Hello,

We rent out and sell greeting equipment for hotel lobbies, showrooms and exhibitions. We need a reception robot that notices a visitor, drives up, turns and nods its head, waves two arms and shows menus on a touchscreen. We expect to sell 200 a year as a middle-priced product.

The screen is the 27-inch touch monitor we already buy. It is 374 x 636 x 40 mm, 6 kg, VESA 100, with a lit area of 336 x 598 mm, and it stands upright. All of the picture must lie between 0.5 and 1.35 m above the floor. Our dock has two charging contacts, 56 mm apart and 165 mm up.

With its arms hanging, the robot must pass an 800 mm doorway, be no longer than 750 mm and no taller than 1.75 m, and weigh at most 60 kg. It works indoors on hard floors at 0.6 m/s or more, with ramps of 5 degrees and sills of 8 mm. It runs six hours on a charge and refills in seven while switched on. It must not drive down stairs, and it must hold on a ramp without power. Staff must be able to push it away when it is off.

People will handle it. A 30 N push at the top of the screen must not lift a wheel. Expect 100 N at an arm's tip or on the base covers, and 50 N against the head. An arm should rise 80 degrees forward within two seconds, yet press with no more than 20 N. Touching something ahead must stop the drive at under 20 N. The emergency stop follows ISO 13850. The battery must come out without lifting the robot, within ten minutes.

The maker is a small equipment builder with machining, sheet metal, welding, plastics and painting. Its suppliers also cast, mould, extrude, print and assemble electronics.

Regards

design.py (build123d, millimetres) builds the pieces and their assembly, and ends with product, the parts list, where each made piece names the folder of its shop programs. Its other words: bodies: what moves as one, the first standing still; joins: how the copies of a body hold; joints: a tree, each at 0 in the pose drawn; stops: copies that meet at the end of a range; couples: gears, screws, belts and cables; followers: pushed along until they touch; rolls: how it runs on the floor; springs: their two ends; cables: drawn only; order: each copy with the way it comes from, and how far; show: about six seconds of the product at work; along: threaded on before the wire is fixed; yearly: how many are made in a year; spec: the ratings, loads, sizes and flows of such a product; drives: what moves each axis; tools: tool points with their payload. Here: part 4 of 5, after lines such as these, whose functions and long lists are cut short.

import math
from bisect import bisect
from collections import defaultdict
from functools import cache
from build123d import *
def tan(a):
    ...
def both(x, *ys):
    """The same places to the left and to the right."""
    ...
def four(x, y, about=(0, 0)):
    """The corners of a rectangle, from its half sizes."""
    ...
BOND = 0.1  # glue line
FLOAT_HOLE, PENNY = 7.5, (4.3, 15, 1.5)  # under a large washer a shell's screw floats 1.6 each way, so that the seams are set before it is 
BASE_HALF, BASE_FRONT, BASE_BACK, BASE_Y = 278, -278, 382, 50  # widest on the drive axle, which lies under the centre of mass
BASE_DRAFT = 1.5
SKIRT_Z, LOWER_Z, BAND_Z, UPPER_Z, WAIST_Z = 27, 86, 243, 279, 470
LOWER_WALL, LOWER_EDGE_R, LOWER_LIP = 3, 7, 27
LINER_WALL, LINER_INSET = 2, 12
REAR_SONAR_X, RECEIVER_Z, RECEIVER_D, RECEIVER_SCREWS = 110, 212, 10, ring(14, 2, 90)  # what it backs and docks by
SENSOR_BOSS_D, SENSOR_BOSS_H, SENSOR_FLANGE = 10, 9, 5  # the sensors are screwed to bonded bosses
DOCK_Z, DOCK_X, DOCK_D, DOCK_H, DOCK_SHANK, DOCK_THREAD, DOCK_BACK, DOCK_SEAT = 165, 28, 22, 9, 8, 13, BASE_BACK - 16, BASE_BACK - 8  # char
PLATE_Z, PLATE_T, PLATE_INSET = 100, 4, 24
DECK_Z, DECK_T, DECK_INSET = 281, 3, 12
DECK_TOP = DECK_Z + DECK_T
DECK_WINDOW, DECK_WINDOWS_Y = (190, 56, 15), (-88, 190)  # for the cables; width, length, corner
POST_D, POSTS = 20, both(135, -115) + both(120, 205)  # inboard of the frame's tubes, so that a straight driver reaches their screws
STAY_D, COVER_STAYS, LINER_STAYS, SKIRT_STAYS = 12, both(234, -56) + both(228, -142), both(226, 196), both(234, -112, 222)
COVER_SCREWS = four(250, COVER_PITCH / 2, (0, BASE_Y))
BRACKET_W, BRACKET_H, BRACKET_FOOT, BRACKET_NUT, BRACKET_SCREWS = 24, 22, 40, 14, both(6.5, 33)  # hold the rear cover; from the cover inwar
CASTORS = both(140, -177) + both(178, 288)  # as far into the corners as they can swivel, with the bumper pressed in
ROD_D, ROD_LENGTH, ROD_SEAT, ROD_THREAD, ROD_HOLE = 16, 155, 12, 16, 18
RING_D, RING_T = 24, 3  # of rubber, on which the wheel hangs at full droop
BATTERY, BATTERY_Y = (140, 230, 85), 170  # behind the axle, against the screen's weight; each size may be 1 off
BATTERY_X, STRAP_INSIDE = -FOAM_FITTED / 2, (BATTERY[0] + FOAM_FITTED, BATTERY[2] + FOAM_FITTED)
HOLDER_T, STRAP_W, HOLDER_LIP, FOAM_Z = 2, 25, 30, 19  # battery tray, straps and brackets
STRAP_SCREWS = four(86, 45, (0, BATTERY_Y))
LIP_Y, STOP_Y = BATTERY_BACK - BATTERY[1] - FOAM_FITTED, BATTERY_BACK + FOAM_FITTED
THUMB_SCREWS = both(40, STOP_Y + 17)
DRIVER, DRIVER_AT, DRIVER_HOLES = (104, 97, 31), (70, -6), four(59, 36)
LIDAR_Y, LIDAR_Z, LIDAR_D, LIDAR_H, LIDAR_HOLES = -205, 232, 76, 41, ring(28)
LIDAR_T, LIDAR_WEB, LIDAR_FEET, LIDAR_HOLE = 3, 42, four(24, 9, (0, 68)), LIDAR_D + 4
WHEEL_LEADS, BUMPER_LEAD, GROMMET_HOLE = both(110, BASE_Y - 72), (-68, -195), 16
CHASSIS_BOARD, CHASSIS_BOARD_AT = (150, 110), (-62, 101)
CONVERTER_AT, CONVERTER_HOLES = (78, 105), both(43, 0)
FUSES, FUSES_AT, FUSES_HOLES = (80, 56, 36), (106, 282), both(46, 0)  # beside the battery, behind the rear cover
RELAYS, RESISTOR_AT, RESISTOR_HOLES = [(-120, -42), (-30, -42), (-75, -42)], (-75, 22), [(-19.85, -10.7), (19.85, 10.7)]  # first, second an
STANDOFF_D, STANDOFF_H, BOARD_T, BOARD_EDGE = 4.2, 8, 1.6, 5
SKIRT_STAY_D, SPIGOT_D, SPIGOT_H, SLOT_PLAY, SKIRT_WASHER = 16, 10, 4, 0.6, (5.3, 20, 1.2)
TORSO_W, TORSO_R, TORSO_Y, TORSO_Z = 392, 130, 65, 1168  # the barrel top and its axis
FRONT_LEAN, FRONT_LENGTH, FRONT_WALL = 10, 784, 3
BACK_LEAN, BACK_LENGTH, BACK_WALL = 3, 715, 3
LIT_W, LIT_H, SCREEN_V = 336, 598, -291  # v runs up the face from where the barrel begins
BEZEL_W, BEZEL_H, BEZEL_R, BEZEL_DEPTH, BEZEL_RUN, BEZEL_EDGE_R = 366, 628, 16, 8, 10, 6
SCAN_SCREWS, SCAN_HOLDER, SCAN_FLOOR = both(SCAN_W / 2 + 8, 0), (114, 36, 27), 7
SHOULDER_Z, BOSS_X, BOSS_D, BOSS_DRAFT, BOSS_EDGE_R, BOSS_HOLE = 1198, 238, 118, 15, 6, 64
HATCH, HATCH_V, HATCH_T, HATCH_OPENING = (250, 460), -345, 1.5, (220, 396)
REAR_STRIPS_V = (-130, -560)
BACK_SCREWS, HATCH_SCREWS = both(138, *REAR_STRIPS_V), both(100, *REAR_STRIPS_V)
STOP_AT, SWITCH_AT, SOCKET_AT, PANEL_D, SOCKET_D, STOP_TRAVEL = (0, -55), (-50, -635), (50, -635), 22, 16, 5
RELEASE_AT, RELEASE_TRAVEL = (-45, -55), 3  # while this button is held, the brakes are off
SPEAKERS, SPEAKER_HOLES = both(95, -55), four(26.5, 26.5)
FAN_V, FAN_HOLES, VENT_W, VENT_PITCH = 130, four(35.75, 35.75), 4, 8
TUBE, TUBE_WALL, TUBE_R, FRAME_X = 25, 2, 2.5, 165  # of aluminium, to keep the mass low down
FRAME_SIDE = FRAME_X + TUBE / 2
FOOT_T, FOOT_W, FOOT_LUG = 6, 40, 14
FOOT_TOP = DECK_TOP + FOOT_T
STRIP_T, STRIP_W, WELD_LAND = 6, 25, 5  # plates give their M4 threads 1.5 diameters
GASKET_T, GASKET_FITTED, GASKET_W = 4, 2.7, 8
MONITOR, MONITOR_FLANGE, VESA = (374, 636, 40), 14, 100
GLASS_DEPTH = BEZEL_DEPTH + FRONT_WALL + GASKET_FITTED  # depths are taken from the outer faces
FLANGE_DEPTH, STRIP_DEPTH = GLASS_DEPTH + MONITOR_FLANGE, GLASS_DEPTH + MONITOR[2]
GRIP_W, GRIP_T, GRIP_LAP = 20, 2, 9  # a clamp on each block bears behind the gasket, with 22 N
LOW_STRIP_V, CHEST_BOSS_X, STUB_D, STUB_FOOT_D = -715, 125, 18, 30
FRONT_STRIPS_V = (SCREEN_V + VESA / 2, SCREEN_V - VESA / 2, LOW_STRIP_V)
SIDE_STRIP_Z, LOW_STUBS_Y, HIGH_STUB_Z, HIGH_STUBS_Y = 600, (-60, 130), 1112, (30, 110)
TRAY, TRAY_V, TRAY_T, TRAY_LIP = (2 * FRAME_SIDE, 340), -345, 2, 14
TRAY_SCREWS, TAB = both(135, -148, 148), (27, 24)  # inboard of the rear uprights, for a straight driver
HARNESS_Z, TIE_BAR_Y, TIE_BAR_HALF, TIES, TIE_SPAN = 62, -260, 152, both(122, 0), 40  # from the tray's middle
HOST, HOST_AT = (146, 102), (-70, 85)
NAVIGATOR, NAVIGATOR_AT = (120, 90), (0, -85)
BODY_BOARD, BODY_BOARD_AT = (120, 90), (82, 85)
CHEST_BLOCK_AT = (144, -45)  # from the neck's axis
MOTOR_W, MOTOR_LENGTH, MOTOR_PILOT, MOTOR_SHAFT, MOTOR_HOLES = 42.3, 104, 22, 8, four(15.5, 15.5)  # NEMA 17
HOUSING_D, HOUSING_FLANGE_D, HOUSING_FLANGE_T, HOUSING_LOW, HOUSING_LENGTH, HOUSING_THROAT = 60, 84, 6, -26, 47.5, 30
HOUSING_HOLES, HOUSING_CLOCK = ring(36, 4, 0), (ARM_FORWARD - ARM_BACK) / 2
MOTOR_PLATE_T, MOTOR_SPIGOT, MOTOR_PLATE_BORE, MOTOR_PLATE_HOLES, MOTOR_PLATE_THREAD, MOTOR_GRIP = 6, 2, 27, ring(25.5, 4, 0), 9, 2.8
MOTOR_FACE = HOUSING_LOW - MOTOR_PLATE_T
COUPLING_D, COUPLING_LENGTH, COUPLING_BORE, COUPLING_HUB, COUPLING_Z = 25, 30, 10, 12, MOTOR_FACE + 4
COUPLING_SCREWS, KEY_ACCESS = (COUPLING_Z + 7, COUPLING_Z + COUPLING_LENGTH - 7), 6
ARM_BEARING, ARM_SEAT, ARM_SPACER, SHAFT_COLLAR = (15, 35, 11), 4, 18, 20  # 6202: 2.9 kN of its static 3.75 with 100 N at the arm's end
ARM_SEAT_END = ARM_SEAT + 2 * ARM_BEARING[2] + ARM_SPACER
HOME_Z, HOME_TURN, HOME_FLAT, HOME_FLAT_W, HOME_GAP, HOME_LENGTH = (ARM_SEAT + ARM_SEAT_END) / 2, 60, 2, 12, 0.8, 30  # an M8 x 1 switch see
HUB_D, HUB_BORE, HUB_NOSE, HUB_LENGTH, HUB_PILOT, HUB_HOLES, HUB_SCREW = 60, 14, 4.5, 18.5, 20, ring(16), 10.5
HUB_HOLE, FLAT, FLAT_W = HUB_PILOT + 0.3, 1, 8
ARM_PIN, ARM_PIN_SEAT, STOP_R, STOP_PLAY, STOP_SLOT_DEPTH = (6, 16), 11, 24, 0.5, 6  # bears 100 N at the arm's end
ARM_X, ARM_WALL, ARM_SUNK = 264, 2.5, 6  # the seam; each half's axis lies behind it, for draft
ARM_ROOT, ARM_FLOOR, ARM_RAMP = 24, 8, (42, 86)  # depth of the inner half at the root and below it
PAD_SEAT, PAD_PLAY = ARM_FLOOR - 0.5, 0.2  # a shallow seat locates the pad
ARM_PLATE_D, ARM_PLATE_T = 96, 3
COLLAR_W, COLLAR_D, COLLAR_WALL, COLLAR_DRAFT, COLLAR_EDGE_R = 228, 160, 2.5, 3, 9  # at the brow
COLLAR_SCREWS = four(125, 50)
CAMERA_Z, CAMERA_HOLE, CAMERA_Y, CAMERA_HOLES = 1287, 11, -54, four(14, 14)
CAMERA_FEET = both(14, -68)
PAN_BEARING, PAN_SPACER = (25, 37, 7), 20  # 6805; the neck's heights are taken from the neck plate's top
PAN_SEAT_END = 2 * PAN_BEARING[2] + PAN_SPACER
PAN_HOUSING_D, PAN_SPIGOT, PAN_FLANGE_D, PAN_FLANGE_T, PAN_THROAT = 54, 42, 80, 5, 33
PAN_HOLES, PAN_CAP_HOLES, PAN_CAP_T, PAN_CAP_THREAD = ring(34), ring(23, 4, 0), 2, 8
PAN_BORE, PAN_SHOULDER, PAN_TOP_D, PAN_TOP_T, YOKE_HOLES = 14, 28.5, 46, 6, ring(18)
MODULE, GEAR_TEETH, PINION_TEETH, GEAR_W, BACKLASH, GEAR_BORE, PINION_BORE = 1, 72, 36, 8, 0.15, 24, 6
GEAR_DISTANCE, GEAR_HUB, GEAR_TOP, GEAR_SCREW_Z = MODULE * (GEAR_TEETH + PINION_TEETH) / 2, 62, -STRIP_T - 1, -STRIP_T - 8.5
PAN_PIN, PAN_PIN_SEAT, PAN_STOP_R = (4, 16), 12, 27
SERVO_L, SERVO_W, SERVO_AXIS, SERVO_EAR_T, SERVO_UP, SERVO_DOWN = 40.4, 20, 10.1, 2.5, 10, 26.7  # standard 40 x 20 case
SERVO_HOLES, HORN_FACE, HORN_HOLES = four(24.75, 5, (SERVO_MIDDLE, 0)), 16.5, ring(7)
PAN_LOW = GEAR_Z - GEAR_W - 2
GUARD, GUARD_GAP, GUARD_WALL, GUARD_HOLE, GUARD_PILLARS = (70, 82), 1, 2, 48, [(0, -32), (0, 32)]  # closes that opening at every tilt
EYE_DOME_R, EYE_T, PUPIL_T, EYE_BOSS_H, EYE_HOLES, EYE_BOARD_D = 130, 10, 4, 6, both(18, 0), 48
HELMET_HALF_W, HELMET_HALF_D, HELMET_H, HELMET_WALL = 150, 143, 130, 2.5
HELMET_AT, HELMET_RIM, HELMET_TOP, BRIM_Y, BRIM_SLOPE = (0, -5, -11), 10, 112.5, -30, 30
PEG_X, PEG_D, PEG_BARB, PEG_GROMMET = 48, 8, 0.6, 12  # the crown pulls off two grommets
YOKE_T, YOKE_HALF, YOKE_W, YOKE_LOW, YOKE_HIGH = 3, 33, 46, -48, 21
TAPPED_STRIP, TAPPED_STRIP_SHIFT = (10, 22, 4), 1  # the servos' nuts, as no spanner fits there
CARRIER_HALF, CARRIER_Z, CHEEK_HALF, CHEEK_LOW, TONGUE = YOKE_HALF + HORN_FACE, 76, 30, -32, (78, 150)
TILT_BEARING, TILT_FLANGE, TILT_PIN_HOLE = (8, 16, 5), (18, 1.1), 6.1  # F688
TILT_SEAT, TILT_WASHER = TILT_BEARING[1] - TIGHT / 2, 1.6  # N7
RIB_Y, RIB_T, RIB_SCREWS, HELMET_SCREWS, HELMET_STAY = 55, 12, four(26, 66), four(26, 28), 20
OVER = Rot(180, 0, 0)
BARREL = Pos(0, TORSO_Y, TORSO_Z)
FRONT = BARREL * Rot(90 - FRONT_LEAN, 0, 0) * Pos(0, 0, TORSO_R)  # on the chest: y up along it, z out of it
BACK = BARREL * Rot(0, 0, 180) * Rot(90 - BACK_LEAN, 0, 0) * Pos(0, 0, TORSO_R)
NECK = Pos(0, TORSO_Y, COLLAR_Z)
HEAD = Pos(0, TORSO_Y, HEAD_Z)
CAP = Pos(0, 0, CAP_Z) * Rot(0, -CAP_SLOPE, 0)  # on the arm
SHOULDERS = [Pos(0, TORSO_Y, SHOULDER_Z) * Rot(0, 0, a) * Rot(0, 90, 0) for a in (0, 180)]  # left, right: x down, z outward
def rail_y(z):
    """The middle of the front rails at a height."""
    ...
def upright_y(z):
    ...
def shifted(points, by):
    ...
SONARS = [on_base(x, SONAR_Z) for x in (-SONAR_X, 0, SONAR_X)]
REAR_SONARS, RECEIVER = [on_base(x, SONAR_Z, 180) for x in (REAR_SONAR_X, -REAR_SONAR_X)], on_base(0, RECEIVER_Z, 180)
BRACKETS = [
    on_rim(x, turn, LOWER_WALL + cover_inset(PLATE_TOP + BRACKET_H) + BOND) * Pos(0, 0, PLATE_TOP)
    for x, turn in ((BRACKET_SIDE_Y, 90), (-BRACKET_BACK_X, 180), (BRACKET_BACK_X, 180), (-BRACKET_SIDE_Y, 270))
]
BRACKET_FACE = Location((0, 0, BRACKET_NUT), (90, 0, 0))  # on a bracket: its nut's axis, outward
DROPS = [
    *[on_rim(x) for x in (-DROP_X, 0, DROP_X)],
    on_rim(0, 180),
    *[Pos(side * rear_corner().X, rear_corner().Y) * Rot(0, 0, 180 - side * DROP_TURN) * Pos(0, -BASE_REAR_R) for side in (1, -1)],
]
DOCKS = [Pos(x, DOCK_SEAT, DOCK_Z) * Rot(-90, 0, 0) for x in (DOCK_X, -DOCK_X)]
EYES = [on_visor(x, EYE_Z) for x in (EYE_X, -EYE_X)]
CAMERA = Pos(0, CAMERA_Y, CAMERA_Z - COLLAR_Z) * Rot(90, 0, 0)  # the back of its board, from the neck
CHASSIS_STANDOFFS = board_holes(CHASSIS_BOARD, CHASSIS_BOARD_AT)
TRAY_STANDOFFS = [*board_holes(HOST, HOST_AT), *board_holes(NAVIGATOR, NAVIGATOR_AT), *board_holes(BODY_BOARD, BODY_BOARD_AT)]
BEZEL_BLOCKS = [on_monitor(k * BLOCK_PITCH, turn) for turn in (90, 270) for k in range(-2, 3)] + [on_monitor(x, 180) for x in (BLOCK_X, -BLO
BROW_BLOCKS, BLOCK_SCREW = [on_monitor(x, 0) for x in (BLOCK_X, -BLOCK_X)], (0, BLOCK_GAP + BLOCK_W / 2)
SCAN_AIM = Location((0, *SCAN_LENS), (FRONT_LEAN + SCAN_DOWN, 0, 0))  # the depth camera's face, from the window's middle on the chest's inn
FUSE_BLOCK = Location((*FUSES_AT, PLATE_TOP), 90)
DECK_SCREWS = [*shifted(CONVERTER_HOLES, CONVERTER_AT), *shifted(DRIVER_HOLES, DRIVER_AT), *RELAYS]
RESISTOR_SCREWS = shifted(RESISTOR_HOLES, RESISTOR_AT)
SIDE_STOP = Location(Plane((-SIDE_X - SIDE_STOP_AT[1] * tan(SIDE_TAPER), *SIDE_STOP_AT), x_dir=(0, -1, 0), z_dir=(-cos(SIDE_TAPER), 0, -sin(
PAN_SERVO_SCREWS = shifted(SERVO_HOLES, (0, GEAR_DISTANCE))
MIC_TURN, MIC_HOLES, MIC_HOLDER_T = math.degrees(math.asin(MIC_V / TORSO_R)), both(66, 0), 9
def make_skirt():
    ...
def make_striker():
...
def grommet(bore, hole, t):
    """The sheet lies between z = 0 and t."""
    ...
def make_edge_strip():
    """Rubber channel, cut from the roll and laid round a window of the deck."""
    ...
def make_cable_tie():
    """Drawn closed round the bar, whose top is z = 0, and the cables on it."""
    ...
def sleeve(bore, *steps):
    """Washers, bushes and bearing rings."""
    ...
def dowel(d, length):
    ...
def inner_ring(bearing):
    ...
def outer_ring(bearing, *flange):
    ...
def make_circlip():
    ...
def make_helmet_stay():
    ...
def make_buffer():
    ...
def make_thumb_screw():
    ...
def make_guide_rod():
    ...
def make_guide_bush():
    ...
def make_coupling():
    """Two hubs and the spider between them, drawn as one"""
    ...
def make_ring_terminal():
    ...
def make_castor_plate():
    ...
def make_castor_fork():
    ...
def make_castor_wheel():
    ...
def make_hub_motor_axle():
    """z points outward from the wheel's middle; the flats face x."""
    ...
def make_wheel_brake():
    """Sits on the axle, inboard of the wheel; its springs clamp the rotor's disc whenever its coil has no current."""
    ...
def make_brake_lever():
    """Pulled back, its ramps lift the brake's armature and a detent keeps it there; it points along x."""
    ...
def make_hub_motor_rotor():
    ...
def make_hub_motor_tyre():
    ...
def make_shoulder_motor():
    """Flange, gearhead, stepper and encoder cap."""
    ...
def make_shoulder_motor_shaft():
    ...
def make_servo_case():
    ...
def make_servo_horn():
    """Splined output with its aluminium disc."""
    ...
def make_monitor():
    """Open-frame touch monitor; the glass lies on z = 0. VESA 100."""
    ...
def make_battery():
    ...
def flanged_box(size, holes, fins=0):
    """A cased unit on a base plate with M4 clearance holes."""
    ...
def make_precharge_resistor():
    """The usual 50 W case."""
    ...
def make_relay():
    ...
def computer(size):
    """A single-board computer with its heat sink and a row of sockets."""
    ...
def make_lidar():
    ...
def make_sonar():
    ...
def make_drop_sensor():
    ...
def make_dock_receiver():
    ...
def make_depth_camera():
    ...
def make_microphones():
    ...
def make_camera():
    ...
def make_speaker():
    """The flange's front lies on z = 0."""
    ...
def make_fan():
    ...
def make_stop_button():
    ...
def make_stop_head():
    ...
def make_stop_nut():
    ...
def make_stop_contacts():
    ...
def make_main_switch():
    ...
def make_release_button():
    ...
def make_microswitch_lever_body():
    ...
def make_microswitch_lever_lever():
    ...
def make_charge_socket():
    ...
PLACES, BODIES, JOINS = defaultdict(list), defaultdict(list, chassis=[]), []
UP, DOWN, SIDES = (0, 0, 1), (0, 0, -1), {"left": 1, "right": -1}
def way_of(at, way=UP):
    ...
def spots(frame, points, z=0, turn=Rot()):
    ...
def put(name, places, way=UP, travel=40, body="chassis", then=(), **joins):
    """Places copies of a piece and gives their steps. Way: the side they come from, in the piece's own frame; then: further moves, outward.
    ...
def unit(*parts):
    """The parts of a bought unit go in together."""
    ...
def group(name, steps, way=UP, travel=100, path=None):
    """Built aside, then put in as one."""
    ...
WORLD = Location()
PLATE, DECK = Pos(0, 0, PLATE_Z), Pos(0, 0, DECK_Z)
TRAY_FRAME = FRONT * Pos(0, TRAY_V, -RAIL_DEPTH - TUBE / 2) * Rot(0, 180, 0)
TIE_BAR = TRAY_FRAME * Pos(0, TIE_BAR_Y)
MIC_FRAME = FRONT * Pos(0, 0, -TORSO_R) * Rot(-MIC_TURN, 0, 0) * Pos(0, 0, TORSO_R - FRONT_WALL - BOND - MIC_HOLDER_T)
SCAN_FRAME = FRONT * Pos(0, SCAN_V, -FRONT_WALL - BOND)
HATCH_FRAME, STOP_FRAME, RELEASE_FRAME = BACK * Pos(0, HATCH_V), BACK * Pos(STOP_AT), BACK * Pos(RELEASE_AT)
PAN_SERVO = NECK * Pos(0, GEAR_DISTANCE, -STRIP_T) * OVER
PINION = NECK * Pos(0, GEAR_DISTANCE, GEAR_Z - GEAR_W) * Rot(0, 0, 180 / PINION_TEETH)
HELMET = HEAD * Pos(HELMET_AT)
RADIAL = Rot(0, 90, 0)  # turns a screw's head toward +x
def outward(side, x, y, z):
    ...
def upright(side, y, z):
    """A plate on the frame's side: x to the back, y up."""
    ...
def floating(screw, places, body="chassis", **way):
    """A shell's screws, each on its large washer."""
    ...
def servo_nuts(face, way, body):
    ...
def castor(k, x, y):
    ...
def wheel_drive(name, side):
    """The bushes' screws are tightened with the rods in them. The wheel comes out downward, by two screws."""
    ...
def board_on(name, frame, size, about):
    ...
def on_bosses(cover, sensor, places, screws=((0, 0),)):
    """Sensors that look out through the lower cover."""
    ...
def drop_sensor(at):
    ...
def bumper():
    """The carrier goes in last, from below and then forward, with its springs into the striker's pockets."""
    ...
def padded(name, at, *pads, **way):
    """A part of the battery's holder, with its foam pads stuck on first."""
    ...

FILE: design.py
def base():
    lidar = Pos(0, LIDAR_Y, LIDAR_Z)
    in_strap = Pos(0, 0, STRAP_INSIDE[1]) * OVER, Location((STRAP_INSIDE[0] / 2, 0, STRAP_INSIDE[1] / 2), (0, -90, 0))
    return [
        *put("Chassis plate", PLATE),
        *put("Post", spots(PLATE, POSTS, PLATE_T)),
        *put("Screw M8x20", spots(PLATE, POSTS, 0, OVER)),
        *[step for k, (x, y) in enumerate(CASTORS, 1) for step in castor(k, x, y)],
        *put("Grommet", spots(PLATE, [*WHEEL_LEADS, BUMPER_LEAD]), snap="Chassis plate"),
        *[step for name, side in SIDES.items() for step in wheel_drive(name, side)],
        *put("Cover stay", spots(PLATE, COVER_STAYS, PLATE_T)),
        *put("Liner stay", spots(PLATE, LINER_STAYS, PLATE_T)),
        *put("Screw M5x12", spots(PLATE, COVER_STAYS + LINER_STAYS, 0, OVER)),
        *put("Skirt stay", spots(WORLD, SKIRT_STAYS, SKIRT_Z), DOWN),
        *put("Screw M5x12", spots(PLATE, SKIRT_STAYS, PLATE_T)),
        *[step for k, at in enumerate(BRACKETS, 1) for step in group(f"bracket {k}", [
            *put("Cover bracket", at),
            *put("Clinch nut M4", at * BRACKET_FACE * Pos(0, 0, -HOLDER_T) * OVER, press="Cover bracket"),
        ])],
        *put("Screw M4x8", [q for at in BRACKETS for q in spots(at, BRACKET_SCREWS, HOLDER_T)]),
        *padded("Battery tray", PLATE * Pos(0, 0, PLATE_T), Location((0, LIP_Y, FOAM_Z), (-90, 0, 0))),
        *[step for _, y in STRAP_SCREWS[:2] for step in padded("Battery strap", PLATE * Pos(0, y, PLATE_T + HOLDER_T), *in_strap)],
        *put("Screw M4x8", spots(PLATE, STRAP_SCREWS, PLATE_T + 2 * HOLDER_T)),
        *put("Fuse block", FUSE_BLOCK),
        *put("Screw M4x8", spots(FUSE_BLOCK, FUSES_HOLES, 2)),
        *group("lidar", [
            *put("Lidar bracket", PLATE * Pos(0, LIDAR_Y, PLATE_T)),
            *put("Lidar", lidar),
            *put("Screw M3x8", spots(lidar, LIDAR_HOLES, -LIDAR_T, OVER)),
        ]),
        *put("Screw M4x8", spots(PLATE * Pos(0, LIDAR_Y), LIDAR_FEET, PLATE_T + LIDAR_T)),
        *bumper(),
        *group("front cover", [*put("Front cover", WORLD), *on_bosses("Front cover", "Sonar", SONARS)], (0, -1, 0), BASE_BACK),
        *put("Liner", WORLD, travel=60),
        *put("Button screw M5x12", spots(WORLD, COVER_STAYS + LINER_STAYS, BAND_Z + LINER_WALL)),
        *group("upper cover", [
            *put("Upper cover", WORLD),
            *put("Cover block", [WORLD, Pos(0, 2 * BASE_Y) * Rot(0, 0, 180)], (-1, 0, 0), glue="Upper cover"),
            *group("deck", [
                *put("Deck", DECK),
                *put("Standoff", spots(DECK, CHASSIS_STANDOFFS), DOWN, press="Deck"),
                *put("Clinch nut M4", spots(DECK, DECK_SCREWS, 0, OVER), press="Deck"),
                *put("Clinch nut M3", spots(DECK, RESISTOR_SCREWS, 0, OVER), press="Deck"),
                *put("Edge strip", spots(DECK, [(0, y) for y in DECK_WINDOWS_Y]), snap="Deck"),
                *[step for at in DROPS for step in drop_sensor(at)],
                *board_on("Chassis board", DECK, CHASSIS_BOARD, CHASSIS_BOARD_AT),
                *put("Converter", DECK * Pos(*CONVERTER_AT, DECK_T)),
                *put("Wheel driver", DECK * Pos(*DRIVER_AT, DECK_T)),
                *put("Precharge resistor", DECK * Pos(*RESISTOR_AT, DECK_T)),
                *put("Drive relay", spots(DECK, RELAYS, DECK_T)),
                *put("Screw M4x8", spots(DECK, DECK_SCREWS, DECK_T + 2)),
                *put("Screw M3x8", spots(DECK, RESISTOR_SCREWS, DECK_T + 2)),
            ], DOWN),
            *floating("Tapping screw 4.2x13", spots(DECK, COVER_SCREWS, 0, OVER)),
        ]),
    ]


def battery_and_rear_cover():
    """Last in, and first out in service."""
    skin = BOND + LOWER_WALL + (BRACKET_H - BRACKET_NUT + BUTTON_HEADS[4][0] / 2) * tan(BASE_DRAFT)
    return [
        *put("Battery", PLATE * Pos(BATTERY_X, BATTERY_Y, PLATE_T + HOLDER_T), (0, 1, 0), 400),
        *padded("Battery stop", PLATE * Pos(0, 0, PLATE_T + HOLDER_T), Location((0, STOP_Y, FOAM_Z), (90, 0, 0)), way=(0, 1, 0), travel=200),
        *put("Thumb screw", spots(PLATE, THUMB_SCREWS, PLATE_T + 2 * HOLDER_T), travel=15, then=[[0, 200, 0]]),
        *group("rear cover", [
            *put("Rear cover", WORLD),
            *put("Dock block", WORLD, (0, -1, 0), glue="Rear cover"),
            *put("Dock contact", DOCKS),
            *[step for name, depth in (("Washer M5", 0), ("Ring terminal", 1), ("Screw M5x12", 1.8)) for step in put(name, [at * Pos(0, 0, DOCK_BACK - DOCK_SEAT - depth) * OVER for at in DOCKS])],
            *on_bosses("Rear cover", "Sonar", REAR_SONARS),
            *on_bosses("Rear cover", "Dock receiver", [RECEIVER], RECEIVER_SCREWS),
        ], (0, 1, 0), BASE_BACK),
        *put("Button screw M4x10", [at * BRACKET_FACE * Pos(0, 0, skin) for at in BRACKETS]),
    ]


def frame_side(side):
    x = side * FRAME_X
    return [
        *put("Frame foot", Pos(x, 0, DECK_TOP + FOOT_T / 2) * Rot(0, 90 - 90 * side, 0) * Pos(0, 0, -FOOT_T / 2)),
        *put("Front rail", Pos(x, rail_y(FOOT_TOP), FOOT_TOP) * Rot(-FRONT_LEAN, 0, 0), weld="Frame foot"),
        *put("Rear upright", Pos(x, upright_y(FOOT_TOP), FOOT_TOP) * Rot(BACK_LEAN, 0, 0), weld="Frame foot"),
        *put("Tray tab", spots(TRAY_FRAME, [(-side * (FRAME_X - TUBE / 2), y) for _, y in TRAY_SCREWS[:2]], -STRIP_T, Rot(0, 0, 90 + 90 * side)), (-1, 0, 0), weld="Front rail"),
        *put("Side strip", upright(side, 0, SIDE_STRIP_Z), (0, 0, side), weld="Front rail, Rear upright"),
        *put("Shoulder plate", upright(side, TORSO_Y, SHOULDER_Z), (0, 0, side), weld="Front rail, Rear upright"),
    ]

def frame():
    return [
        *group("frame", [
            *group("left frame", frame_side(1), (1, 0, 0)),
            *group("right frame", frame_side(-1), (-1, 0, 0)),
            *put("Front strip", spots(FRONT, [(0, v) for v in FRONT_STRIPS_V], -STRIP_DEPTH - STRIP_T), weld="Front rail-1, Front rail-2"),
            *put("Tie bar", TIE_BAR, travel=70, weld="Front rail-1, Front rail-2"),
            *put("Rear strip", spots(BACK, [(0, v) for v in REAR_STRIPS_V], -BACK_WALL - STRIP_T), weld="Rear upright-1, Rear upright-2"),
            *put("Neck plate", NECK * Pos(0, 0, -STRIP_T), weld="Shoulder plate-1, Shoulder plate-2"),
        ], path=[[0, -12, 0], [0, 0, 250]]),
        *put("Screw M8x25", spots(WORLD, POSTS, FOOT_TOP), travel=250),
    ]


def shoulder_unit(name, side):
    arm, face = f"{name} arm", SHOULDERS[side < 0] * Pos(0, 0, FRAME_SIDE)
    housing = face * Rot(0, 0, -side * HOUSING_CLOCK)
    motor, home = housing * Pos(0, 0, MOTOR_FACE), housing * HOME_SEATS[side < 0]

    def bearing(z, way):
        return unit(put("Shoulder outer ring", face * Pos(0, 0, z), way), put("Shoulder inner ring", face * Pos(0, 0, z), body=arm, press="Shoulder shaft"))

    def grub(d, z):
        return put("Set screw M5x8", face * Pos(d / 2 - FLAT + 8, 0, z) * RADIAL, body=arm)

    return [
        *group(f"{name} shoulder", [
            *put("Shoulder housing", housing),
            *group(f"{name} spindle", [
                *put("Shoulder shaft", face, body=arm),
                *bearing(ARM_SEAT, DOWN),
                *bearing(ARM_SEAT_END - ARM_BEARING[2], UP),
                *put("Coupling", face, DOWN, body=arm),
                *grub(COUPLING_BORE, COUPLING_SCREWS[1]),
            ], (side, 0, 0)),
            *put("Circlip", face * Pos(0, 0, ARM_SEAT_END), travel=25),
            *group(f"{name} shoulder motor", [
                *unit(put("Shoulder motor", motor), put("Shoulder motor shaft", face * Pos(0, 0, MOTOR_FACE), body=arm)),
                *put("Motor plate", motor),
                *put("Screw M3x8", spots(motor, MOTOR_HOLES, MOTOR_GRIP)),
            ], (-side, 0, 0)),
            *put("Screw M3x12", spots(motor, MOTOR_PLATE_HOLES, 0, OVER), travel=MOTOR_LENGTH + 20),
            *grub(MOTOR_SHAFT, COUPLING_SCREWS[0]),
            *put("Home switch", home * Pos(0, 0, SHAFT_COLLAR / 2 + HOME_GAP)),
            *put("Home switch nut", home * Pos(0, 0, HOUSING_D / 2)),
            *put("Arm stop pin", housing * Pos(-STOP_R, 0, HOUSING_LENGTH - ARM_PIN_SEAT), press="Shoulder housing"),
            *put("Arm hub", face * Pos(0, 0, ARM_SEAT_END), body=arm),
            *put("Set screw M6x20", face * Pos(HUB_BORE / 2 - FLAT + 20, 0, ARM_SEAT_END + HUB_SCREW) * RADIAL, body=arm),
        ], (side, 0, 0), MOTOR_LENGTH - MOTOR_FACE + 20),
        *put("Screw M4x12", spots(housing, HOUSING_HOLES, STRIP_T + HOUSING_FLANGE_T)),
    ]


def neck():
    shaft_seats = [NECK * Pos(0, 0, z) for z in (0, PAN_SEAT_END - PAN_BEARING[2])]
    camera = NECK * CAMERA
    return [
        *group("neck", [
            *put("Neck housing", NECK),
            *unit(put("Neck outer ring", shaft_seats[0]), put("Neck inner ring", shaft_seats[0], body="neck")),
            *put("Neck spacer", NECK * Pos(0, 0, PAN_BEARING[2])),
            *put("Inner spacer", NECK * Pos(0, 0, PAN_BEARING[2]), body="neck"),
            *unit(put("Neck outer ring", shaft_seats[1]), put("Neck inner ring", shaft_seats[1], body="neck")),
            *put("Bearing cap", NECK * Pos(0, 0, PAN_SEAT_END)),
            *put("Screw M3x8", spots(NECK, PAN_CAP_HOLES, PAN_SEAT_END + PAN_CAP_T)),
            *put("Neck shaft", NECK, travel=70, body="neck", press="Neck inner ring-2"),
        ]),
        *put("Screw M4x12", spots(NECK, PAN_HOLES, PAN_FLANGE_T)),
        *group("neck gear", [
            *put("Neck gear", NECK, body="neck"),
            *put("Neck stop pin", NECK * Pos(0, -PAN_STOP_R, GEAR_TOP - PAN_PIN_SEAT), body="neck", press="Neck gear"),
        ], DOWN, 35),
        *put("Cable bush", NECK * Pos(0, 0, PAN_LOW) * OVER, travel=15, body="neck", press="Neck shaft"),
        *put("Set screw M6x20", NECK * Pos(GEAR_BORE / 2 - FLAT + 20, 0, GEAR_SCREW_Z) * RADIAL, travel=25, body="neck"),
        *group("pan servo", [
            *unit(put("Servo", PAN_SERVO), put("Servo horn", PINION * Pos(0, 0, GEAR_W + HORN_FACE) * OVER, body="neck pinion")),
            *put("Neck pinion", PINION, DOWN, body="neck pinion"),
            *put("Screw M3x12", spots(PINION, HORN_HOLES, 0, OVER), body="neck pinion"),
        ], DOWN, 50),
        *servo_nuts(PAN_SERVO * Pos(0, 0, SERVO_EAR_T), (1, 0, 0), "chassis"),
        *put("Screw M4x16", spots(NECK, PAN_SERVO_SCREWS)),  # tightened from above, with the mesh set on a paper strip
        *group("camera", [
            *put("Camera bracket", NECK),
            *put("Standoff", spots(camera, CAMERA_HOLES, -STANDOFF_H), DOWN, press="Camera bracket"),
            *put("Camera", camera),
            *put("Screw M3x6", spots(camera, CAMERA_HOLES, BOARD_T)),
        ]),
        *put("Screw M4x8", spots(NECK, CAMERA_FEET, HOLDER_T), travel=12),
        *put("Collar", NECK, travel=150),
        *put("Screw M4x10", spots(NECK, COLLAR_SCREWS, COLLAR_WALL)),
    ]


def chest_and_screen():
    """The monitor is clamped into the chest on the bench, and the two go on the frame as one."""
    camera, bosses, blocks = SCAN_FRAME * SCAN_AIM, both(CHEST_BOSS_X, LOW_STRIP_V), both(*CHEST_BLOCK_AT)
    clamps = [FRONT * at * Pos(0, 0, -GRIP_T) for at in BEZEL_BLOCKS + BROW_BLOCKS]
    return [
        *group("chest", [
            *put("Chest", FRONT),
            *put("Chest boss", spots(FRONT, bosses, -STRIP_DEPTH), DOWN, glue="Chest"),
            *put("Chest block", spots(NECK, [(x, 0) for x, _ in blocks]), (0, 0.6, -0.8), glue="Chest"),
            *put("Bezel block", [FRONT * at for at in BEZEL_BLOCKS], DOWN, glue="Chest"),
            *put("Brow block", [FRONT * at for at in BROW_BLOCKS], DOWN, glue="Chest"),
            *put("Screen gasket", FRONT * Pos(0, SCREEN_V, -BEZEL_DEPTH - FRONT_WALL - GASKET_T), DOWN, glue="Chest"),
            *put("Depth camera holder", SCAN_FRAME, DOWN, glue="Chest"),
            *put("Depth camera", camera, DOWN),
            *put("Tapping screw 2.9x13", spots(camera, SCAN_SCREWS, -SENSOR_BOSS_H - SENSOR_FLANGE, OVER)),
            *put("Microphone holder", MIC_FRAME, DOWN, glue="Chest"),
            *put("Microphones", MIC_FRAME, DOWN),
            *put("Tapping screw 2.9x9.5", spots(MIC_FRAME, MIC_HOLES, -BOARD_T, OVER)),
            *put("Monitor", FRONT * Pos(0, SCREEN_V, -GLASS_DEPTH), DOWN, TORSO_R),
            *put("Monitor clamp", clamps, DOWN),
            *put("Tapping screw 2.9x13", [at * Pos(BLOCK_SCREW) * OVER for at in clamps]),
        ], path=[[0, 0, 16], [0, -200, 35]]),
        *put("Screw M4x12", spots(FRONT, four(VESA / 2, VESA / 2, (0, SCREEN_V)), -STRIP_DEPTH - STRIP_T, OVER)),
        *floating("Tapping screw 4.2x19", spots(FRONT, bosses, -STRIP_DEPTH - STRIP_T, OVER), then=[[0, 400, 60]]),
        *[step for x, y in blocks for step in floating("Tapping screw 4.2x19", spots(NECK, [(x, y)], -STRIP_T, OVER), travel=100, then=[[-x / 4, 300, 0]])],
    ]


def boards():
    return [
        *group("tray", [
            *put("Electronics tray", TRAY_FRAME),
            *put("Standoff", spots(TRAY_FRAME, TRAY_STANDOFFS), DOWN, press="Electronics tray"),
            *board_on("Host", TRAY_FRAME, HOST, HOST_AT),
            *board_on("Navigator", TRAY_FRAME, NAVIGATOR, NAVIGATOR_AT),
            *board_on("Body board", TRAY_FRAME, BODY_BOARD, BODY_BOARD_AT),
        ], (1, 0, 0), 400),
        *put("Screw M4x8", spots(TRAY_FRAME, TRAY_SCREWS, TRAY_T), travel=400),
        {"put": put("Cable tie", spots(TIE_BAR, TIES, TIE_BAR_TOP), tie="Tie bar")[0]["put"], "in_place": "tied"},
    ]


def stop_button(at, body):
    """Back and side panels are equally thick."""
    return [
        *unit(put("Stop button", at), put("Stop button head", at, body=body)),
        *put("Stop button nut", at * Pos(0, 0, 2 - BACK_WALL), DOWN),
        *put("Stop contacts", at, DOWN),
    ]


def side_panel(name, side):
    panel, face = f"{name.capitalize()} side", FRAME_SIDE + STRIP_T
    high = [outward(side, face, y, HIGH_STUB_Z) for y in HIGH_STUBS_Y]
    low = [outward(side, face, y, SIDE_STRIP_Z) for y in LOW_STUBS_Y]
    return [
        *group(f"{name} side", [
            *put(panel, BARREL),
            *put("High side boss", high, DOWN, glue=panel),
            *put("Low side boss", low, DOWN, glue=panel),
            *(stop_button(BARREL * SIDE_STOP, "side stop button") if side < 0 else []),
        ], (side, 0, 0), 60),
        *floating("Tapping screw 4.2x19", [at * Pos(0, 0, -STRIP_T) * OVER for at in high + low], travel=50, then=[[0, 400, -40]]),
    ]


def torso_shells():
    speakers = [q for at in SPEAKERS for q in shifted(SPEAKER_HOLES, at)]
    fan = HATCH_FRAME * Pos(0, FAN_V)
    return [
        *[step for name, side in SIDES.items() for step in side_panel(name, side)],
        *group("back", [
            *put("Back", BACK),
            *unit(put("Release button", RELEASE_FRAME), put("Release button head", RELEASE_FRAME, body="release button")),
            *put("Release button nut", spots(BACK, [RELEASE_AT], -BACK_WALL, OVER)),
            *put("Speaker", spots(BACK, SPEAKERS, -BACK_WALL), DOWN),
            *put("Button screw M3x10", spots(BACK, speakers)),
            *put("Lock nut M3", spots(BACK, speakers, -BACK_WALL - 3, OVER)),
            *stop_button(STOP_FRAME, "stop button"),
            *put("Main switch", BACK * Pos(SWITCH_AT)),
            *put("Main switch nut", spots(BACK, [SWITCH_AT], -BACK_WALL, OVER)),
            *put("Charge socket", BACK * Pos(SOCKET_AT)),
            *put("Charge socket nut", spots(BACK, [SOCKET_AT], -BACK_WALL, OVER)),
        ], path=[[0, 0, 12], [0, 200, 10]]),
        *put("Button screw M4x10", spots(BACK, BACK_SCREWS)),
        *group("hatch", [
            *put("Hatch", HATCH_FRAME),
            *put("Fan", fan * OVER),
            *put("Button screw M4x35", spots(fan, FAN_HOLES, HATCH_T)),
            *put("Lock nut M4", spots(fan, FAN_HOLES, -25, OVER)),
        ], way_of(BACK)),
        *put("Button screw M4x12", spots(BACK, HATCH_SCREWS, HATCH_T)),
    ]


def eye(at):
    back = at * Pos(0, 0, -EYE_T - EYE_BOSS_H - BOARD_T)
    return [
        *put("Eye lens", at, DOWN, body="head", glue="Visor"),
        *put("Pupil", at, body="head", glue="Eye lens"),
        *put("Eye board", back, DOWN, 15, "head"),
        *put("Tapping screw 2.9x9.5", spots(back, EYE_HOLES, 0, OVER), travel=15, body="head"),
    ]


def rib_and_ears(shell, at):
    return [*put("Head rib", at, (0, 1, 0), body="head", glue=shell), *put("Ear half", [at, at * Rot(0, 180, 0)], (1, 0, 0), body="head", glue=shell)]


def crown():
    """Pushed on last, and pulled off to reach the helmet's screws."""
    seats = spots(HELMET, both(PEG_X, 0), HELMET_TOP - HELMET_WALL)
    grommets = put("Crown grommet", seats, body="head", snap="Helmet")
    cap = put("Crown", HELMET, body="head")
    pegs = [step for k in (1, 2) for step in put("Crown peg", HELMET * Rot(0, 0, 180 * (k - 1)), DOWN, body="head", glue="Crown", snap=f"Crown grommet-{k}")]
    return [*grommets, *group("crown", cap + pegs, travel=40)]


def head():
    servo, pin, top, rear = HEAD * TILT_SERVO, HEAD * TILT_PIN, CARRIER_Z + YOKE_T, HEAD * Rot(0, 0, 180)
    bearing = pin * Pos(0, 0, HORN_FACE + YOKE_T + TILT_FLANGE[1] - TILT_BEARING[2])
    return [
        *group("guard", [
            *put("Throat guard", HEAD, body="neck"),
            *put("Stop plate", HEAD * Pos(0, 0, STOP_PLATE_Z), body="neck"),
            *put("Tapping screw 2.9x9.5", spots(HEAD, GUARD_PILLARS, YOKE_LOW), body="neck"),
        ]),
        *put("Neck yoke", HEAD, body="neck"),
        *put("Screw M4x12", spots(HEAD, YOKE_HOLES, YOKE_LOW + YOKE_T), body="neck"),
        *put("Cable bush", HEAD * Pos(0, 0, YOKE_LOW + YOKE_T), body="neck", press="Neck shaft"),
        *unit(put("Servo", servo, body="neck"), put("Servo horn", servo, body="head")),
        *servo_nuts(servo * Pos(0, 0, -YOKE_T - TAPPED_STRIP[2]), (0, 1, 0), "neck"),
        *put("Screw M4x10", spots(servo, SERVO_HOLES, SERVO_EAR_T), body="neck"),
        *group("carrier", [
            *put("Head carrier", HEAD, body="head"),
            *put("Clinch nut M4", spots(HEAD, HELMET_SCREWS, CARRIER_Z, OVER), body="head", press="Head carrier"),
        ], travel=100),
        *put("Screw M3x6", spots(servo, HORN_HOLES, HORN_FACE + YOKE_T), body="head"),
        *unit(put("Tilt outer ring", bearing, body="head", press="Head carrier"), put("Tilt inner ring", bearing, body="neck")),
        *put("Washer M6", pin, (0, 1, 0), body="neck"),
        *put("Tilt screw", pin * Pos(0, 0, TILT_WASHER), body="neck"),
        *put("Nut M6", pin * Pos(0, 0, -YOKE_T) * OVER, travel=10, body="neck"),
        *group("face", [
            *put("Face shell", HEAD, body="head"),
            *group("visor", [*put("Visor", HEAD, body="head", glue="Face shell"), *[step for at in EYES for step in eye(HEAD * at)]], (0, 1, 0)),
            *rib_and_ears("Face shell", HEAD),
        ], (0, -1, 0), 120),
        *group("rear head", [*put("Rear head shell", rear, body="head"), *rib_and_ears("Rear head shell", rear)], (0, 1, 0), 120),
        *floating("Tapping screw 4.2x13", spots(HEAD, RIB_SCREWS, top), "head"),
        *put("Helmet stay", spots(HEAD, HELMET_SCREWS, top), body="head"),
        *put("Helmet", HELMET, travel=120, body="head"),
        *put("Button screw M4x8", spots(HEAD, HELMET_SCREWS, top + HELMET_STAY + HELMET_WALL), body="head"),
        *crown(),
    ]


def arm(name, side):
    body, seam = f"{name} arm", SHOULDERS[side < 0] * Pos(0, 0, ARM_X)
    floor, outer = seam * Pos(0, 0, ARM_WALL - ARM_ROOT), seam * Pos(0, 0, 2 * BOND)
    return [
        *group(body, [
            *put("Arm inner", seam * OVER, body=body),
            *put("Arm pad", seam * Pos(0, 0, -PAD_SEAT) * OVER, body=body, glue="Arm inner"),
            *put("Arm plate", floor, body=body, glue="Arm inner"),
            *put("Upper arm rib", seam, body=body, glue="Arm inner"),
            *put("Lower arm rib", seam, body=body, glue="Arm inner"),
            *put("Arm outer", outer, body=body, glue="Arm inner, Upper arm rib, Lower arm rib"),
        ], (side, 0, 0)),
        *put("Screw M4x12", spots(floor, HUB_HOLES, ARM_PLATE_T), travel=80, body=body),
        *put("Arm cap", outer * CAP, body=body, glue="Arm outer"),
    ]


ORDER = [
    *base(),
    *frame(),
    *[step for name, side in SIDES.items() for step in shoulder_unit(name, side)],
    *neck(),
    *chest_and_screen(),
    *boards(),
    *torso_shells(),
    *head(),
    *[step for name, side in SIDES.items() for step in arm(name, side)],
    *battery_and_rear_cover(),
]


if __name__ == "__main__":
    assembly = Compound(children=[
        PLACES["Chassis plate"][0] * make_chassis_plate(),  # Chassis plate-1
        *[at * make_castor_plate() for at in PLACES["Castor plate"]],  # Castor plate
        *[at * make_castor_fork() for at in PLACES["Castor fork"]],  # Castor fork
        *[at * make_castor_wheel() for at in PLACES["Castor wheel"]],  # Castor wheel
        *[at * make_post() for at in PLACES["Post"]],  # Post
        *[at * make_cover_stay() for at in PLACES["Cover stay"]],  # Cover stay
        *[at * make_liner_stay() for at in PLACES["Liner stay"]],  # Liner stay
        *[at * make_skirt_stay() for at in PLACES["Skirt stay"]],  # Skirt stay
        *[at * make_cover_bracket() for at in PLACES["Cover bracket"]],  # Cover bracket
        *[at * make_buffer() for at in PLACES["Buffer"]],  # Buffer
        *[at * make_wheel_spring() for at in PLACES["Wheel spring"]],  # Wheel spring
        *[at * make_wheel_slider() for at in PLACES["Wheel slider"]],  # Wheel slider
        *[at * make_guide_rod() for at in PLACES["Guide rod"]],  # Guide rod
        *[at * make_guide_bush() for at in PLACES["Guide bush"]],  # Guide bush
        *[at * sleeve(ROD_D + 1, (RING_D, 0, RING_T)) for at in PLACES["Droop ring"]],  # Droop ring
        *[at * make_hub_motor_axle() for at in PLACES["Hub motor axle"]],  # Hub motor axle
        *[at * make_wheel_brake() for at in PLACES["Wheel brake"]],  # Wheel brake
        *[at * make_brake_lever() for at in PLACES["Brake lever"]],  # Brake lever
        *[at * make_hub_motor_rotor() for at in PLACES["Hub motor rotor"]],  # Hub motor rotor
        *[at * make_hub_motor_tyre() for at in PLACES["Tyre"]],  # Tyre
        *[at * make_axle_clamp() for at in PLACES["Axle clamp"]],  # Axle clamp
        *[at * make_drop_holder() for at in PLACES["Drop holder"]],  # Drop holder
        *[at * make_drop_sensor() for at in PLACES["Drop sensor"]],  # Drop sensor
        PLACES["Battery tray"][0] * make_battery_tray(),  # Battery tray-1
        PLACES["Battery"][0] * make_battery(),  # Battery-1
        *[at * make_battery_strap() for at in PLACES["Battery strap"]],  # Battery strap
        PLACES["Battery stop"][0] * make_battery_stop(),  # Battery stop-1
        *[at * make_battery_pad() for at in PLACES["Battery pad"]],  # Battery pad
        *[at * make_thumb_screw() for at in PLACES["Thumb screw"]],  # Thumb screw
        PLACES["Wheel driver"][0] * flanged_box(DRIVER, DRIVER_HOLES, 9),  # Wheel driver-1
        PLACES["Lidar bracket"][0] * make_lidar_bracket(),  # Lidar bracket-1
        PLACES["Lidar"][0] * make_lidar(),  # Lidar-1
        PLACES["Skirt"][0] * make_skirt(),  # Skirt-1
        PLACES["Striker"][0] * make_striker(),  # Striker-1
        PLACES["Bumper carrier"][0] * make_bumper_carrier(),  # Bumper carrier-1
        *[at * make_bumper_spring() for at in PLACES["Bumper spring"]],  # Bumper spring
        PLACES["Bumper switch"][0] * make_microswitch_lever_body(),  # Bumper switch-1
        PLACES["Bumper switch lever"][0] * make_microswitch_lever_lever(),  # Bumper switch lever-1
        PLACES["Front cover"][0] * make_front_cover(),  # Front cover-1
        *[at * make_sensor_boss() for at in PLACES["Sensor boss"]],  # Sensor boss
        PLACES["Rear cover"][0] * make_rear_cover(),  # Rear cover-1
        *[at * make_sonar() for at in PLACES["Sonar"]],  # Sonar
        PLACES["Dock receiver"][0] * make_dock_receiver(),  # Dock receiver-1
        PLACES["Dock block"][0] * make_dock_block(),  # Dock block-1
        *[at * make_dock_contact() for at in PLACES["Dock contact"]],  # Dock contact
        *[at * make_ring_terminal() for at in PLACES["Ring terminal"]],  # Ring terminal
        PLACES["Liner"][0] * make_liner(),  # Liner-1
        PLACES["Upper cover"][0] * make_upper_cover(),  # Upper cover-1
        *[at * make_cover_block() for at in PLACES["Cover block"]],  # Cover block
        PLACES["Deck"][0] * make_deck(),  # Deck-1
        PLACES["Chassis board"][0] * make_chassis_board(),  # Chassis board-1
        PLACES["Converter"][0] * flanged_box((74, 74, 32), CONVERTER_HOLES, 7),  # Converter-1
        PLACES["Fuse block"][0] * flanged_box(FUSES, FUSES_HOLES),  # Fuse block-1
        PLACES["Precharge resistor"][0] * make_precharge_resistor(),  # Precharge resistor-1
        *[at * make_edge_strip() for at in PLACES["Edge strip"]],  # Edge strip
        *[at * make_relay() for at in PLACES["Drive relay"]],  # Drive relay
        *[at * make_frame_foot() for at in PLACES["Frame foot"]],  # Frame foot
        *[at * make_front_rail() for at in PLACES["Front rail"]],  # Front rail
        *[at * make_rear_upright() for at in PLACES["Rear upright"]],  # Rear upright
        *[at * make_tray_tab() for at in PLACES["Tray tab"]],  # Tray tab
        *[at * make_side_strip() for at in PLACES["Side strip"]],  # Side strip
        *[at * make_shoulder_plate() for at in PLACES["Shoulder plate"]],  # Shoulder plate
        *[at * make_front_strip() for at in PLACES["Front strip"]],  # Front strip
        *[at * make_rear_strip() for at in PLACES["Rear strip"]],  # Rear strip
        PLACES["Neck plate"][0] * make_neck_plate(),  # Neck plate-1
        *[at * make_shoulder_motor() for at in PLACES["Shoulder motor"]],  # Shoulder motor
        *[at * make_shoulder_motor_shaft() for at in PLACES["Shoulder motor shaft"]],  # Shoulder motor shaft
        *[at * make_motor_plate() for at in PLACES["Motor plate"]],  # Motor plate
        *[at * make_coupling() for at in PLACES["Coupling"]],  # Coupling
        *[at * make_shoulder_shaft() for at in PLACES["Shoulder shaft"]],  # Shoulder shaft
        *[at * make_shoulder_housing() for at in PLACES["Shoulder housing"]],  # Shoulder housing
        *[at * outer_ring(ARM_BEARING) for at in PLACES["Shoulder outer ring"]],  # Shoulder outer ring
        *[at * inner_ring(ARM_BEARING) for at in PLACES["Shoulder inner ring"]],  # Shoulder inner ring
        *[at * sleeve(0, (8, 0, HOME_LENGTH)) for at in PLACES["Home switch"]],  # Home switch
        *[at * nut(8, 13, 4) for at in PLACES["Home switch nut"]],  # Home switch nut
        *[at * make_circlip() for at in PLACES["Circlip"]],  # Circlip
        *[at * dowel(*ARM_PIN) for at in PLACES["Arm stop pin"]],  # Arm stop pin
        *[at * make_arm_hub() for at in PLACES["Arm hub"]],  # Arm hub
        PLACES["Neck housing"][0] * make_neck_housing(),  # Neck housing-1
        *[at * outer_ring(PAN_BEARING) for at in PLACES["Neck outer ring"]],  # Neck outer ring
        *[at * inner_ring(PAN_BEARING) for at in PLACES["Neck inner ring"]],  # Neck inner ring
        PLACES["Neck spacer"][0] * make_neck_spacer(),  # Neck spacer-1
        PLACES["Inner spacer"][0] * make_inner_spacer(),  # Inner spacer-1
        PLACES["Bearing cap"][0] * make_bearing_cap(),  # Bearing cap-1
        PLACES["Neck shaft"][0] * make_neck_shaft(),  # Neck shaft-1
        PLACES["Neck gear"][0] * make_neck_gear(),  # Neck gear-1
        PLACES["Neck stop pin"][0] * dowel(*PAN_PIN),  # Neck stop pin-1
        *[at * make_servo_case() for at in PLACES["Servo"]],  # Servo
        *[at * make_servo_horn() for at in PLACES["Servo horn"]],  # Servo horn
        PLACES["Neck pinion"][0] * make_neck_pinion(),  # Neck pinion-1
        PLACES["Camera bracket"][0] * make_camera_bracket(),  # Camera bracket-1
        PLACES["Camera"][0] * make_camera(),  # Camera-1
        PLACES["Collar"][0] * make_collar(),  # Collar-1
        PLACES["Monitor"][0] * make_monitor(),  # Monitor-1
        PLACES["Electronics tray"][0] * make_electronics_tray(),  # Electronics tray-1
        PLACES["Tie bar"][0] * make_tie_bar(),  # Tie bar-1
        *[at * make_cable_tie() for at in PLACES["Cable tie"]],  # Cable tie
        PLACES["Host"][0] * computer(HOST),  # Host-1
        PLACES["Navigator"][0] * computer(NAVIGATOR),  # Navigator-1
        PLACES["Body board"][0] * make_body_board(),  # Body board-1
        PLACES["Chest"][0] * make_chest(),  # Chest-1
        *[at * make_chest_boss() for at in PLACES["Chest boss"]],  # Chest boss
        *[at * make_chest_block() for at in PLACES["Chest block"]],  # Chest block
        *[at * make_bezel_block() for at in PLACES["Bezel block"]],  # Bezel block
        *[at * make_brow_block() for at in PLACES["Brow block"]],  # Brow block
        *[at * make_monitor_clamp() for at in PLACES["Monitor clamp"]],  # Monitor clamp
        PLACES["Screen gasket"][0] * make_screen_gasket(),  # Screen gasket-1
        PLACES["Depth camera holder"][0] * make_depth_camera_holder(),  # Depth camera holder-1
        PLACES["Depth camera"][0] * make_depth_camera(),  # Depth camera-1
        PLACES["Microphone holder"][0] * make_microphone_holder(),  # Microphone holder-1
        PLACES["Microphones"][0] * make_microphones(),  # Microphones-1
        PLACES["Left side"][0] * make_left_side(),  # Left side-1
        PLACES["Right side"][0] * make_right_side(),  # Right side-1
        *[at * make_high_side_boss() for at in PLACES["High side boss"]],  # High side boss
        *[at * make_low_side_boss() for at in PLACES["Low side boss"]],  # Low side boss
        PLACES["Back"][0] * make_back(),  # Back-1
        *[at * make_speaker() for at in PLACES["Speaker"]],  # Speaker
        *[at * make_stop_button() for at in PLACES["Stop button"]],  # Stop button
        *[at * make_stop_head() for at in PLACES["Stop button head"]],  # Stop button head
        *[at * make_stop_nut() for at in PLACES["Stop button nut"]],  # Stop button nut
        *[at * make_stop_contacts() for at in PLACES["Stop contacts"]],  # Stop contacts
        PLACES["Release button"][0] * make_release_button(),  # Release button-1
        PLACES["Release button head"][0] * sleeve(0, (17, -0.3, 2.5)),  # Release button head-1
        PLACES["Release button nut"][0] * nut(PANEL_D, 25, 3),  # Release button nut-1
        PLACES["Main switch"][0] * make_main_switch(),  # Main switch-1
        PLACES["Main switch nut"][0] * nut(PANEL_D, 25, 3),  # Main switch nut-1
        PLACES["Charge socket"][0] * make_charge_socket(),  # Charge socket-1
        PLACES["Charge socket nut"][0] * nut(SOCKET_D, 19, 3),  # Charge socket nut-1
        PLACES["Hatch"][0] * make_hatch(),  # Hatch-1
        PLACES["Fan"][0] * make_fan(),  # Fan-1
        PLACES["Throat guard"][0] * make_throat_guard(),  # Throat guard-1

        PLACES["Stop plate"][0] * make_stop_plate(),  # Stop plate-1
        PLACES["Neck yoke"][0] * make_neck_yoke(),  # Neck yoke-1
        *[at * make_tapped_strip() for at in PLACES["Tapped strip"]],  # Tapped strip
        PLACES["Head carrier"][0] * make_head_carrier(),  # Head carrier-1
        PLACES["Tilt outer ring"][0] * outer_ring(TILT_BEARING, (TILT_FLANGE[0], TILT_BEARING[2] - TILT_FLANGE[1], TILT_BEARING[2])),  # Tilt outer ring-1
        PLACES["Tilt inner ring"][0] * inner_ring(TILT_BEARING),  # Tilt inner ring-1
        PLACES["Tilt screw"][0] * shoulder_screw(TILT_BEARING[0], 20, 6, 11, 13, 5.5),  # Tilt screw-1
        PLACES["Face shell"][0] * make_face_shell(),  # Face shell-1
        PLACES["Visor"][0] * make_visor(),  # Visor-1
        *[at * make_eye_lens() for at in PLACES["Eye lens"]],  # Eye lens
        *[at * make_pupil() for at in PLACES["Pupil"]],  # Pupil
        *[at * make_eye_board() for at in PLACES["Eye board"]],  # Eye board
        *[at * make_head_rib() for at in PLACES["Head rib"]],  # Head rib
        PLACES["Rear head shell"][0] * make_rear_head_shell(),  # Rear head shell-1
        *[at * make_ear_half() for at in PLACES["Ear half"]],  # Ear half
        *[at * make_helmet_stay() for at in PLACES["Helmet stay"]],  # Helmet stay
        PLACES["Helmet"][0] * make_helmet(),  # Helmet-1
        PLACES["Crown"][0] * make_crown(),  # Crown-1
        *[at * make_crown_peg() for at in PLACES["Crown peg"]],  # Crown peg
        *[at * grommet(PEG_D, PEG_GROMMET, HELMET_WALL) for at in PLACES["Crown grommet"]],  # Crown grommet
        *[at * make_arm_inner() for at in PLACES["Arm inner"]],  # Arm inner
        *[at * make_arm_pad() for at in PLACES["Arm pad"]],  # Arm pad
        *[at * make_arm_plate() for at in PLACES["Arm plate"]],  # Arm plate
        *[at * make_upper_arm_rib() for at in PLACES["Upper arm rib"]],  # Upper arm rib
        *[at * make_lower_arm_rib() for at in PLACES["Lower arm rib"]],  # Lower arm rib
        *[at * make_arm_outer() for at in PLACES["Arm outer"]],  # Arm outer
        *[at * make_arm_cap() for at in PLACES["Arm cap"]],  # Arm cap
        *[at * grommet(10, GROMMET_HOLE, PLATE_T) for at in PLACES["Grommet"]],  # Grommet
        *[at * sleeve(PAN_BORE - 2, (PAN_BORE, -11, 0), (24, 0, 1)) for at in PLACES["Cable bush"]],  # Cable bush
        *[at * sleeve(3, (STANDOFF_D, 0, STANDOFF_H)) for at in PLACES["Standoff"]],  # Standoff
        *[at * sleeve(5.3, (10, 0, 1)) for at in PLACES["Washer M5"]],  # Washer M5
        PLACES["Washer M6"][0] * sleeve(6.4, (12, 0, TILT_WASHER)),  # Washer M6-1
        *[at * sleeve(PENNY[0], (PENNY[1], 0, PENNY[2])) for at in PLACES["Large washer M4"]],  # Large washer M4
        *[at * sleeve(SKIRT_WASHER[0], (SKIRT_WASHER[1], 0, SKIRT_WASHER[2])) for at in PLACES["Large washer M5"]],  # Large washer M5
        *[at * sleeve(8.4, (RING_D, 0, 2)) for at in PLACES["Large washer M8"]],  # Large washer M8
        *[at * button_screw(3, 10) for at in PLACES["Button screw M3x10"]],  # Button screw M3x10
        *[at * button_screw(4, 8) for at in PLACES["Button screw M4x8"]],  # Button screw M4x8
        *[at * button_screw(4, 10) for at in PLACES["Button screw M4x10"]],  # Button screw M4x10
        *[at * button_screw(4, 12) for at in PLACES["Button screw M4x12"]],  # Button screw M4x12
        *[at * button_screw(4, 35) for at in PLACES["Button screw M4x35"]],  # Button screw M4x35
        *[at * button_screw(5, 12) for at in PLACES["Button screw M5x12"]],  # Button screw M5x12
        *[at * clinch_nut(3) for at in PLACES["Clinch nut M3"]],  # Clinch nut M3
        *[at * clinch_nut(4) for at in PLACES["Clinch nut M4"]],  # Clinch nut M4
        *[at * lock_nut(3) for at in PLACES["Lock nut M3"]],  # Lock nut M3
        *[at * lock_nut(4) for at in PLACES["Lock nut M4"]],  # Lock nut M4
        *[at * lock_nut(6) for at in PLACES["Lock nut M6"]],  # Lock nut M6
        PLACES["Nut M6"][0] * nut(6),  # Nut M6-1
        *[at * cap_screw(3, 6) for at in PLACES["Screw M3x6"]],  # Screw M3x6
        *[at * cap_screw(3, 8) for at in PLACES["Screw M3x8"]],  # Screw M3x8
        *[at * cap_screw(3, 12) for at in PLACES["Screw M3x12"]],  # Screw M3x12
        *[at * cap_screw(4, 8) for at in PLACES["Screw M4x8"]],  # Screw M4x8
        *[at * cap_screw(4, 10) for at in PLACES["Screw M4x10"]],  # Screw M4x10
        *[at * cap_screw(4, 12) for at in PLACES["Screw M4x12"]],  # Screw M4x12
        *[at * cap_screw(4, 16) for at in PLACES["Screw M4x16"]],  # Screw M4x16
        *[at * cap_screw(5, 12) for at in PLACES["Screw M5x12"]],  # Screw M5x12
        *[at * cap_screw(6, 16) for at in PLACES["Screw M6x16"]],  # Screw M6x16
        *[at * cap_screw(6, 20) for at in PLACES["Screw M6x20"]],  # Screw M6x20
        *[at * cap_screw(8, 16) for at in PLACES["Screw M8x16"]],  # Screw M8x16
        *[at * cap_screw(8, 20) for at in PLACES["Screw M8x20"]],  # Screw M8x20
        *[at * cap_screw(8, 25) for at in PLACES["Screw M8x25"]],  # Screw M8x25
        *[at * set_screw(5, 8) for at in PLACES["Set screw M5x8"]],  # Set screw M5x8
        *[at * set_screw(6, 20) for at in PLACES["Set screw M6x20"]],  # Set screw M6x20
        *[at * tapping_screw(2.9, 9.5) for at in PLACES["Tapping screw 2.9x9.5"]],  # Tapping screw 2.9x9.5
        *[at * tapping_screw(2.9, 13) for at in PLACES["Tapping screw 2.9x13"]],  # Tapping screw 2.9x13
        *[at * tapping_screw(2.9, 19) for at in PLACES["Tapping screw 2.9x19"]],  # Tapping screw 2.9x19
        *[at * tapping_screw(4.2, 13) for at in PLACES["Tapping screw 4.2x13"]],  # Tapping screw 4.2x13
        *[at * tapping_screw(4.2, 19) for at in PLACES["Tapping screw 4.2x19"]],  # Tapping screw 4.2x19
    ])


# ================================================================ the product
WHITE, YELLOW, FRAME_COAT = "white paint", "#f2cd13 paint", "dark grey paint"
STEEL, ALUMINIUM, SHEET_ALUMINIUM, SHAFT_STEEL = "mild steel S235", "aluminium 6061-T6", "aluminium 5052-H32", "alloy steel 42CrMo4"
MADE = [
    ("ABS", WHITE, "Front cover, Rear cover, Upper cover, Chest, Back, Face shell, Rear head shell, Helmet, Arm outer, Arm inner"),
    ("ABS", YELLOW, "Skirt, Left side, Right side, Collar, Crown, Arm cap"),
    ("ABS", "#f5a013 paint", "Arm pad"),
    ("ABS", "black plastic", "Liner, Drop holder, Depth camera holder"),
    ("acrylic", "#08080c plastic", "Visor"),
    ("PA12", "#f5a013 paint", "Ear half"),
    ("ABS", "light grey plastic", "Cover block, Dock block, Chest boss, High side boss, Low side boss, Chest block, Bezel block, Brow block, Head rib, Sensor boss, Upper arm rib, Lower arm rib, Striker, Bumper carrier"),
    ("PA12", "white plastic", "Crown peg, Throat guard"),
    ("PA12", "black paint", "Microphone holder"),
    ("resin", "white plastic", "Eye lens"),
    ("resin", "#08080c plastic", "Pupil"),
    ("foam", "black foam", "Screen gasket, Battery pad"),
    ("brass C360", "brass", "Neck pinion"),  # runs greased
    (STEEL, FRAME_COAT, "Chassis plate"),
    ("aluminium 6063-T6", FRAME_COAT, "Front rail, Rear upright"),
    (SHEET_ALUMINIUM, FRAME_COAT, "Frame foot, Side strip, Shoulder plate, Front strip, Rear strip, Neck plate, Tray tab, Tie bar, Deck"),
    (STEEL, "zinc steel", "Axle clamp, Tapped strip"),
    (SHEET_ALUMINIUM, WHITE, "Hatch"),
    (SHEET_ALUMINIUM, "aluminium", "Battery tray, Battery strap, Battery stop, Cover bracket, Lidar bracket, Electronics tray, Camera bracket, Stop plate, Neck yoke, Head carrier, Bearing cap, Arm plate, Monitor clamp"),
    (ALUMINIUM, "aluminium", "Post, Cover stay, Liner stay, Skirt stay, Wheel slider, Shoulder housing, Motor plate, Arm hub, Neck housing, Neck spacer, Inner spacer, Neck shaft, Neck gear"),
    (SHAFT_STEEL, "blackened steel", "Shoulder shaft"),  # from quenched and tempered bar
    ("brass C360", "nickel", "Dock contact"),
    ("spring steel", "spring steel", "Wheel spring, Bumper spring"),
    ("FR4", "green plastic", "Chassis board, Body board, Eye board"),
]
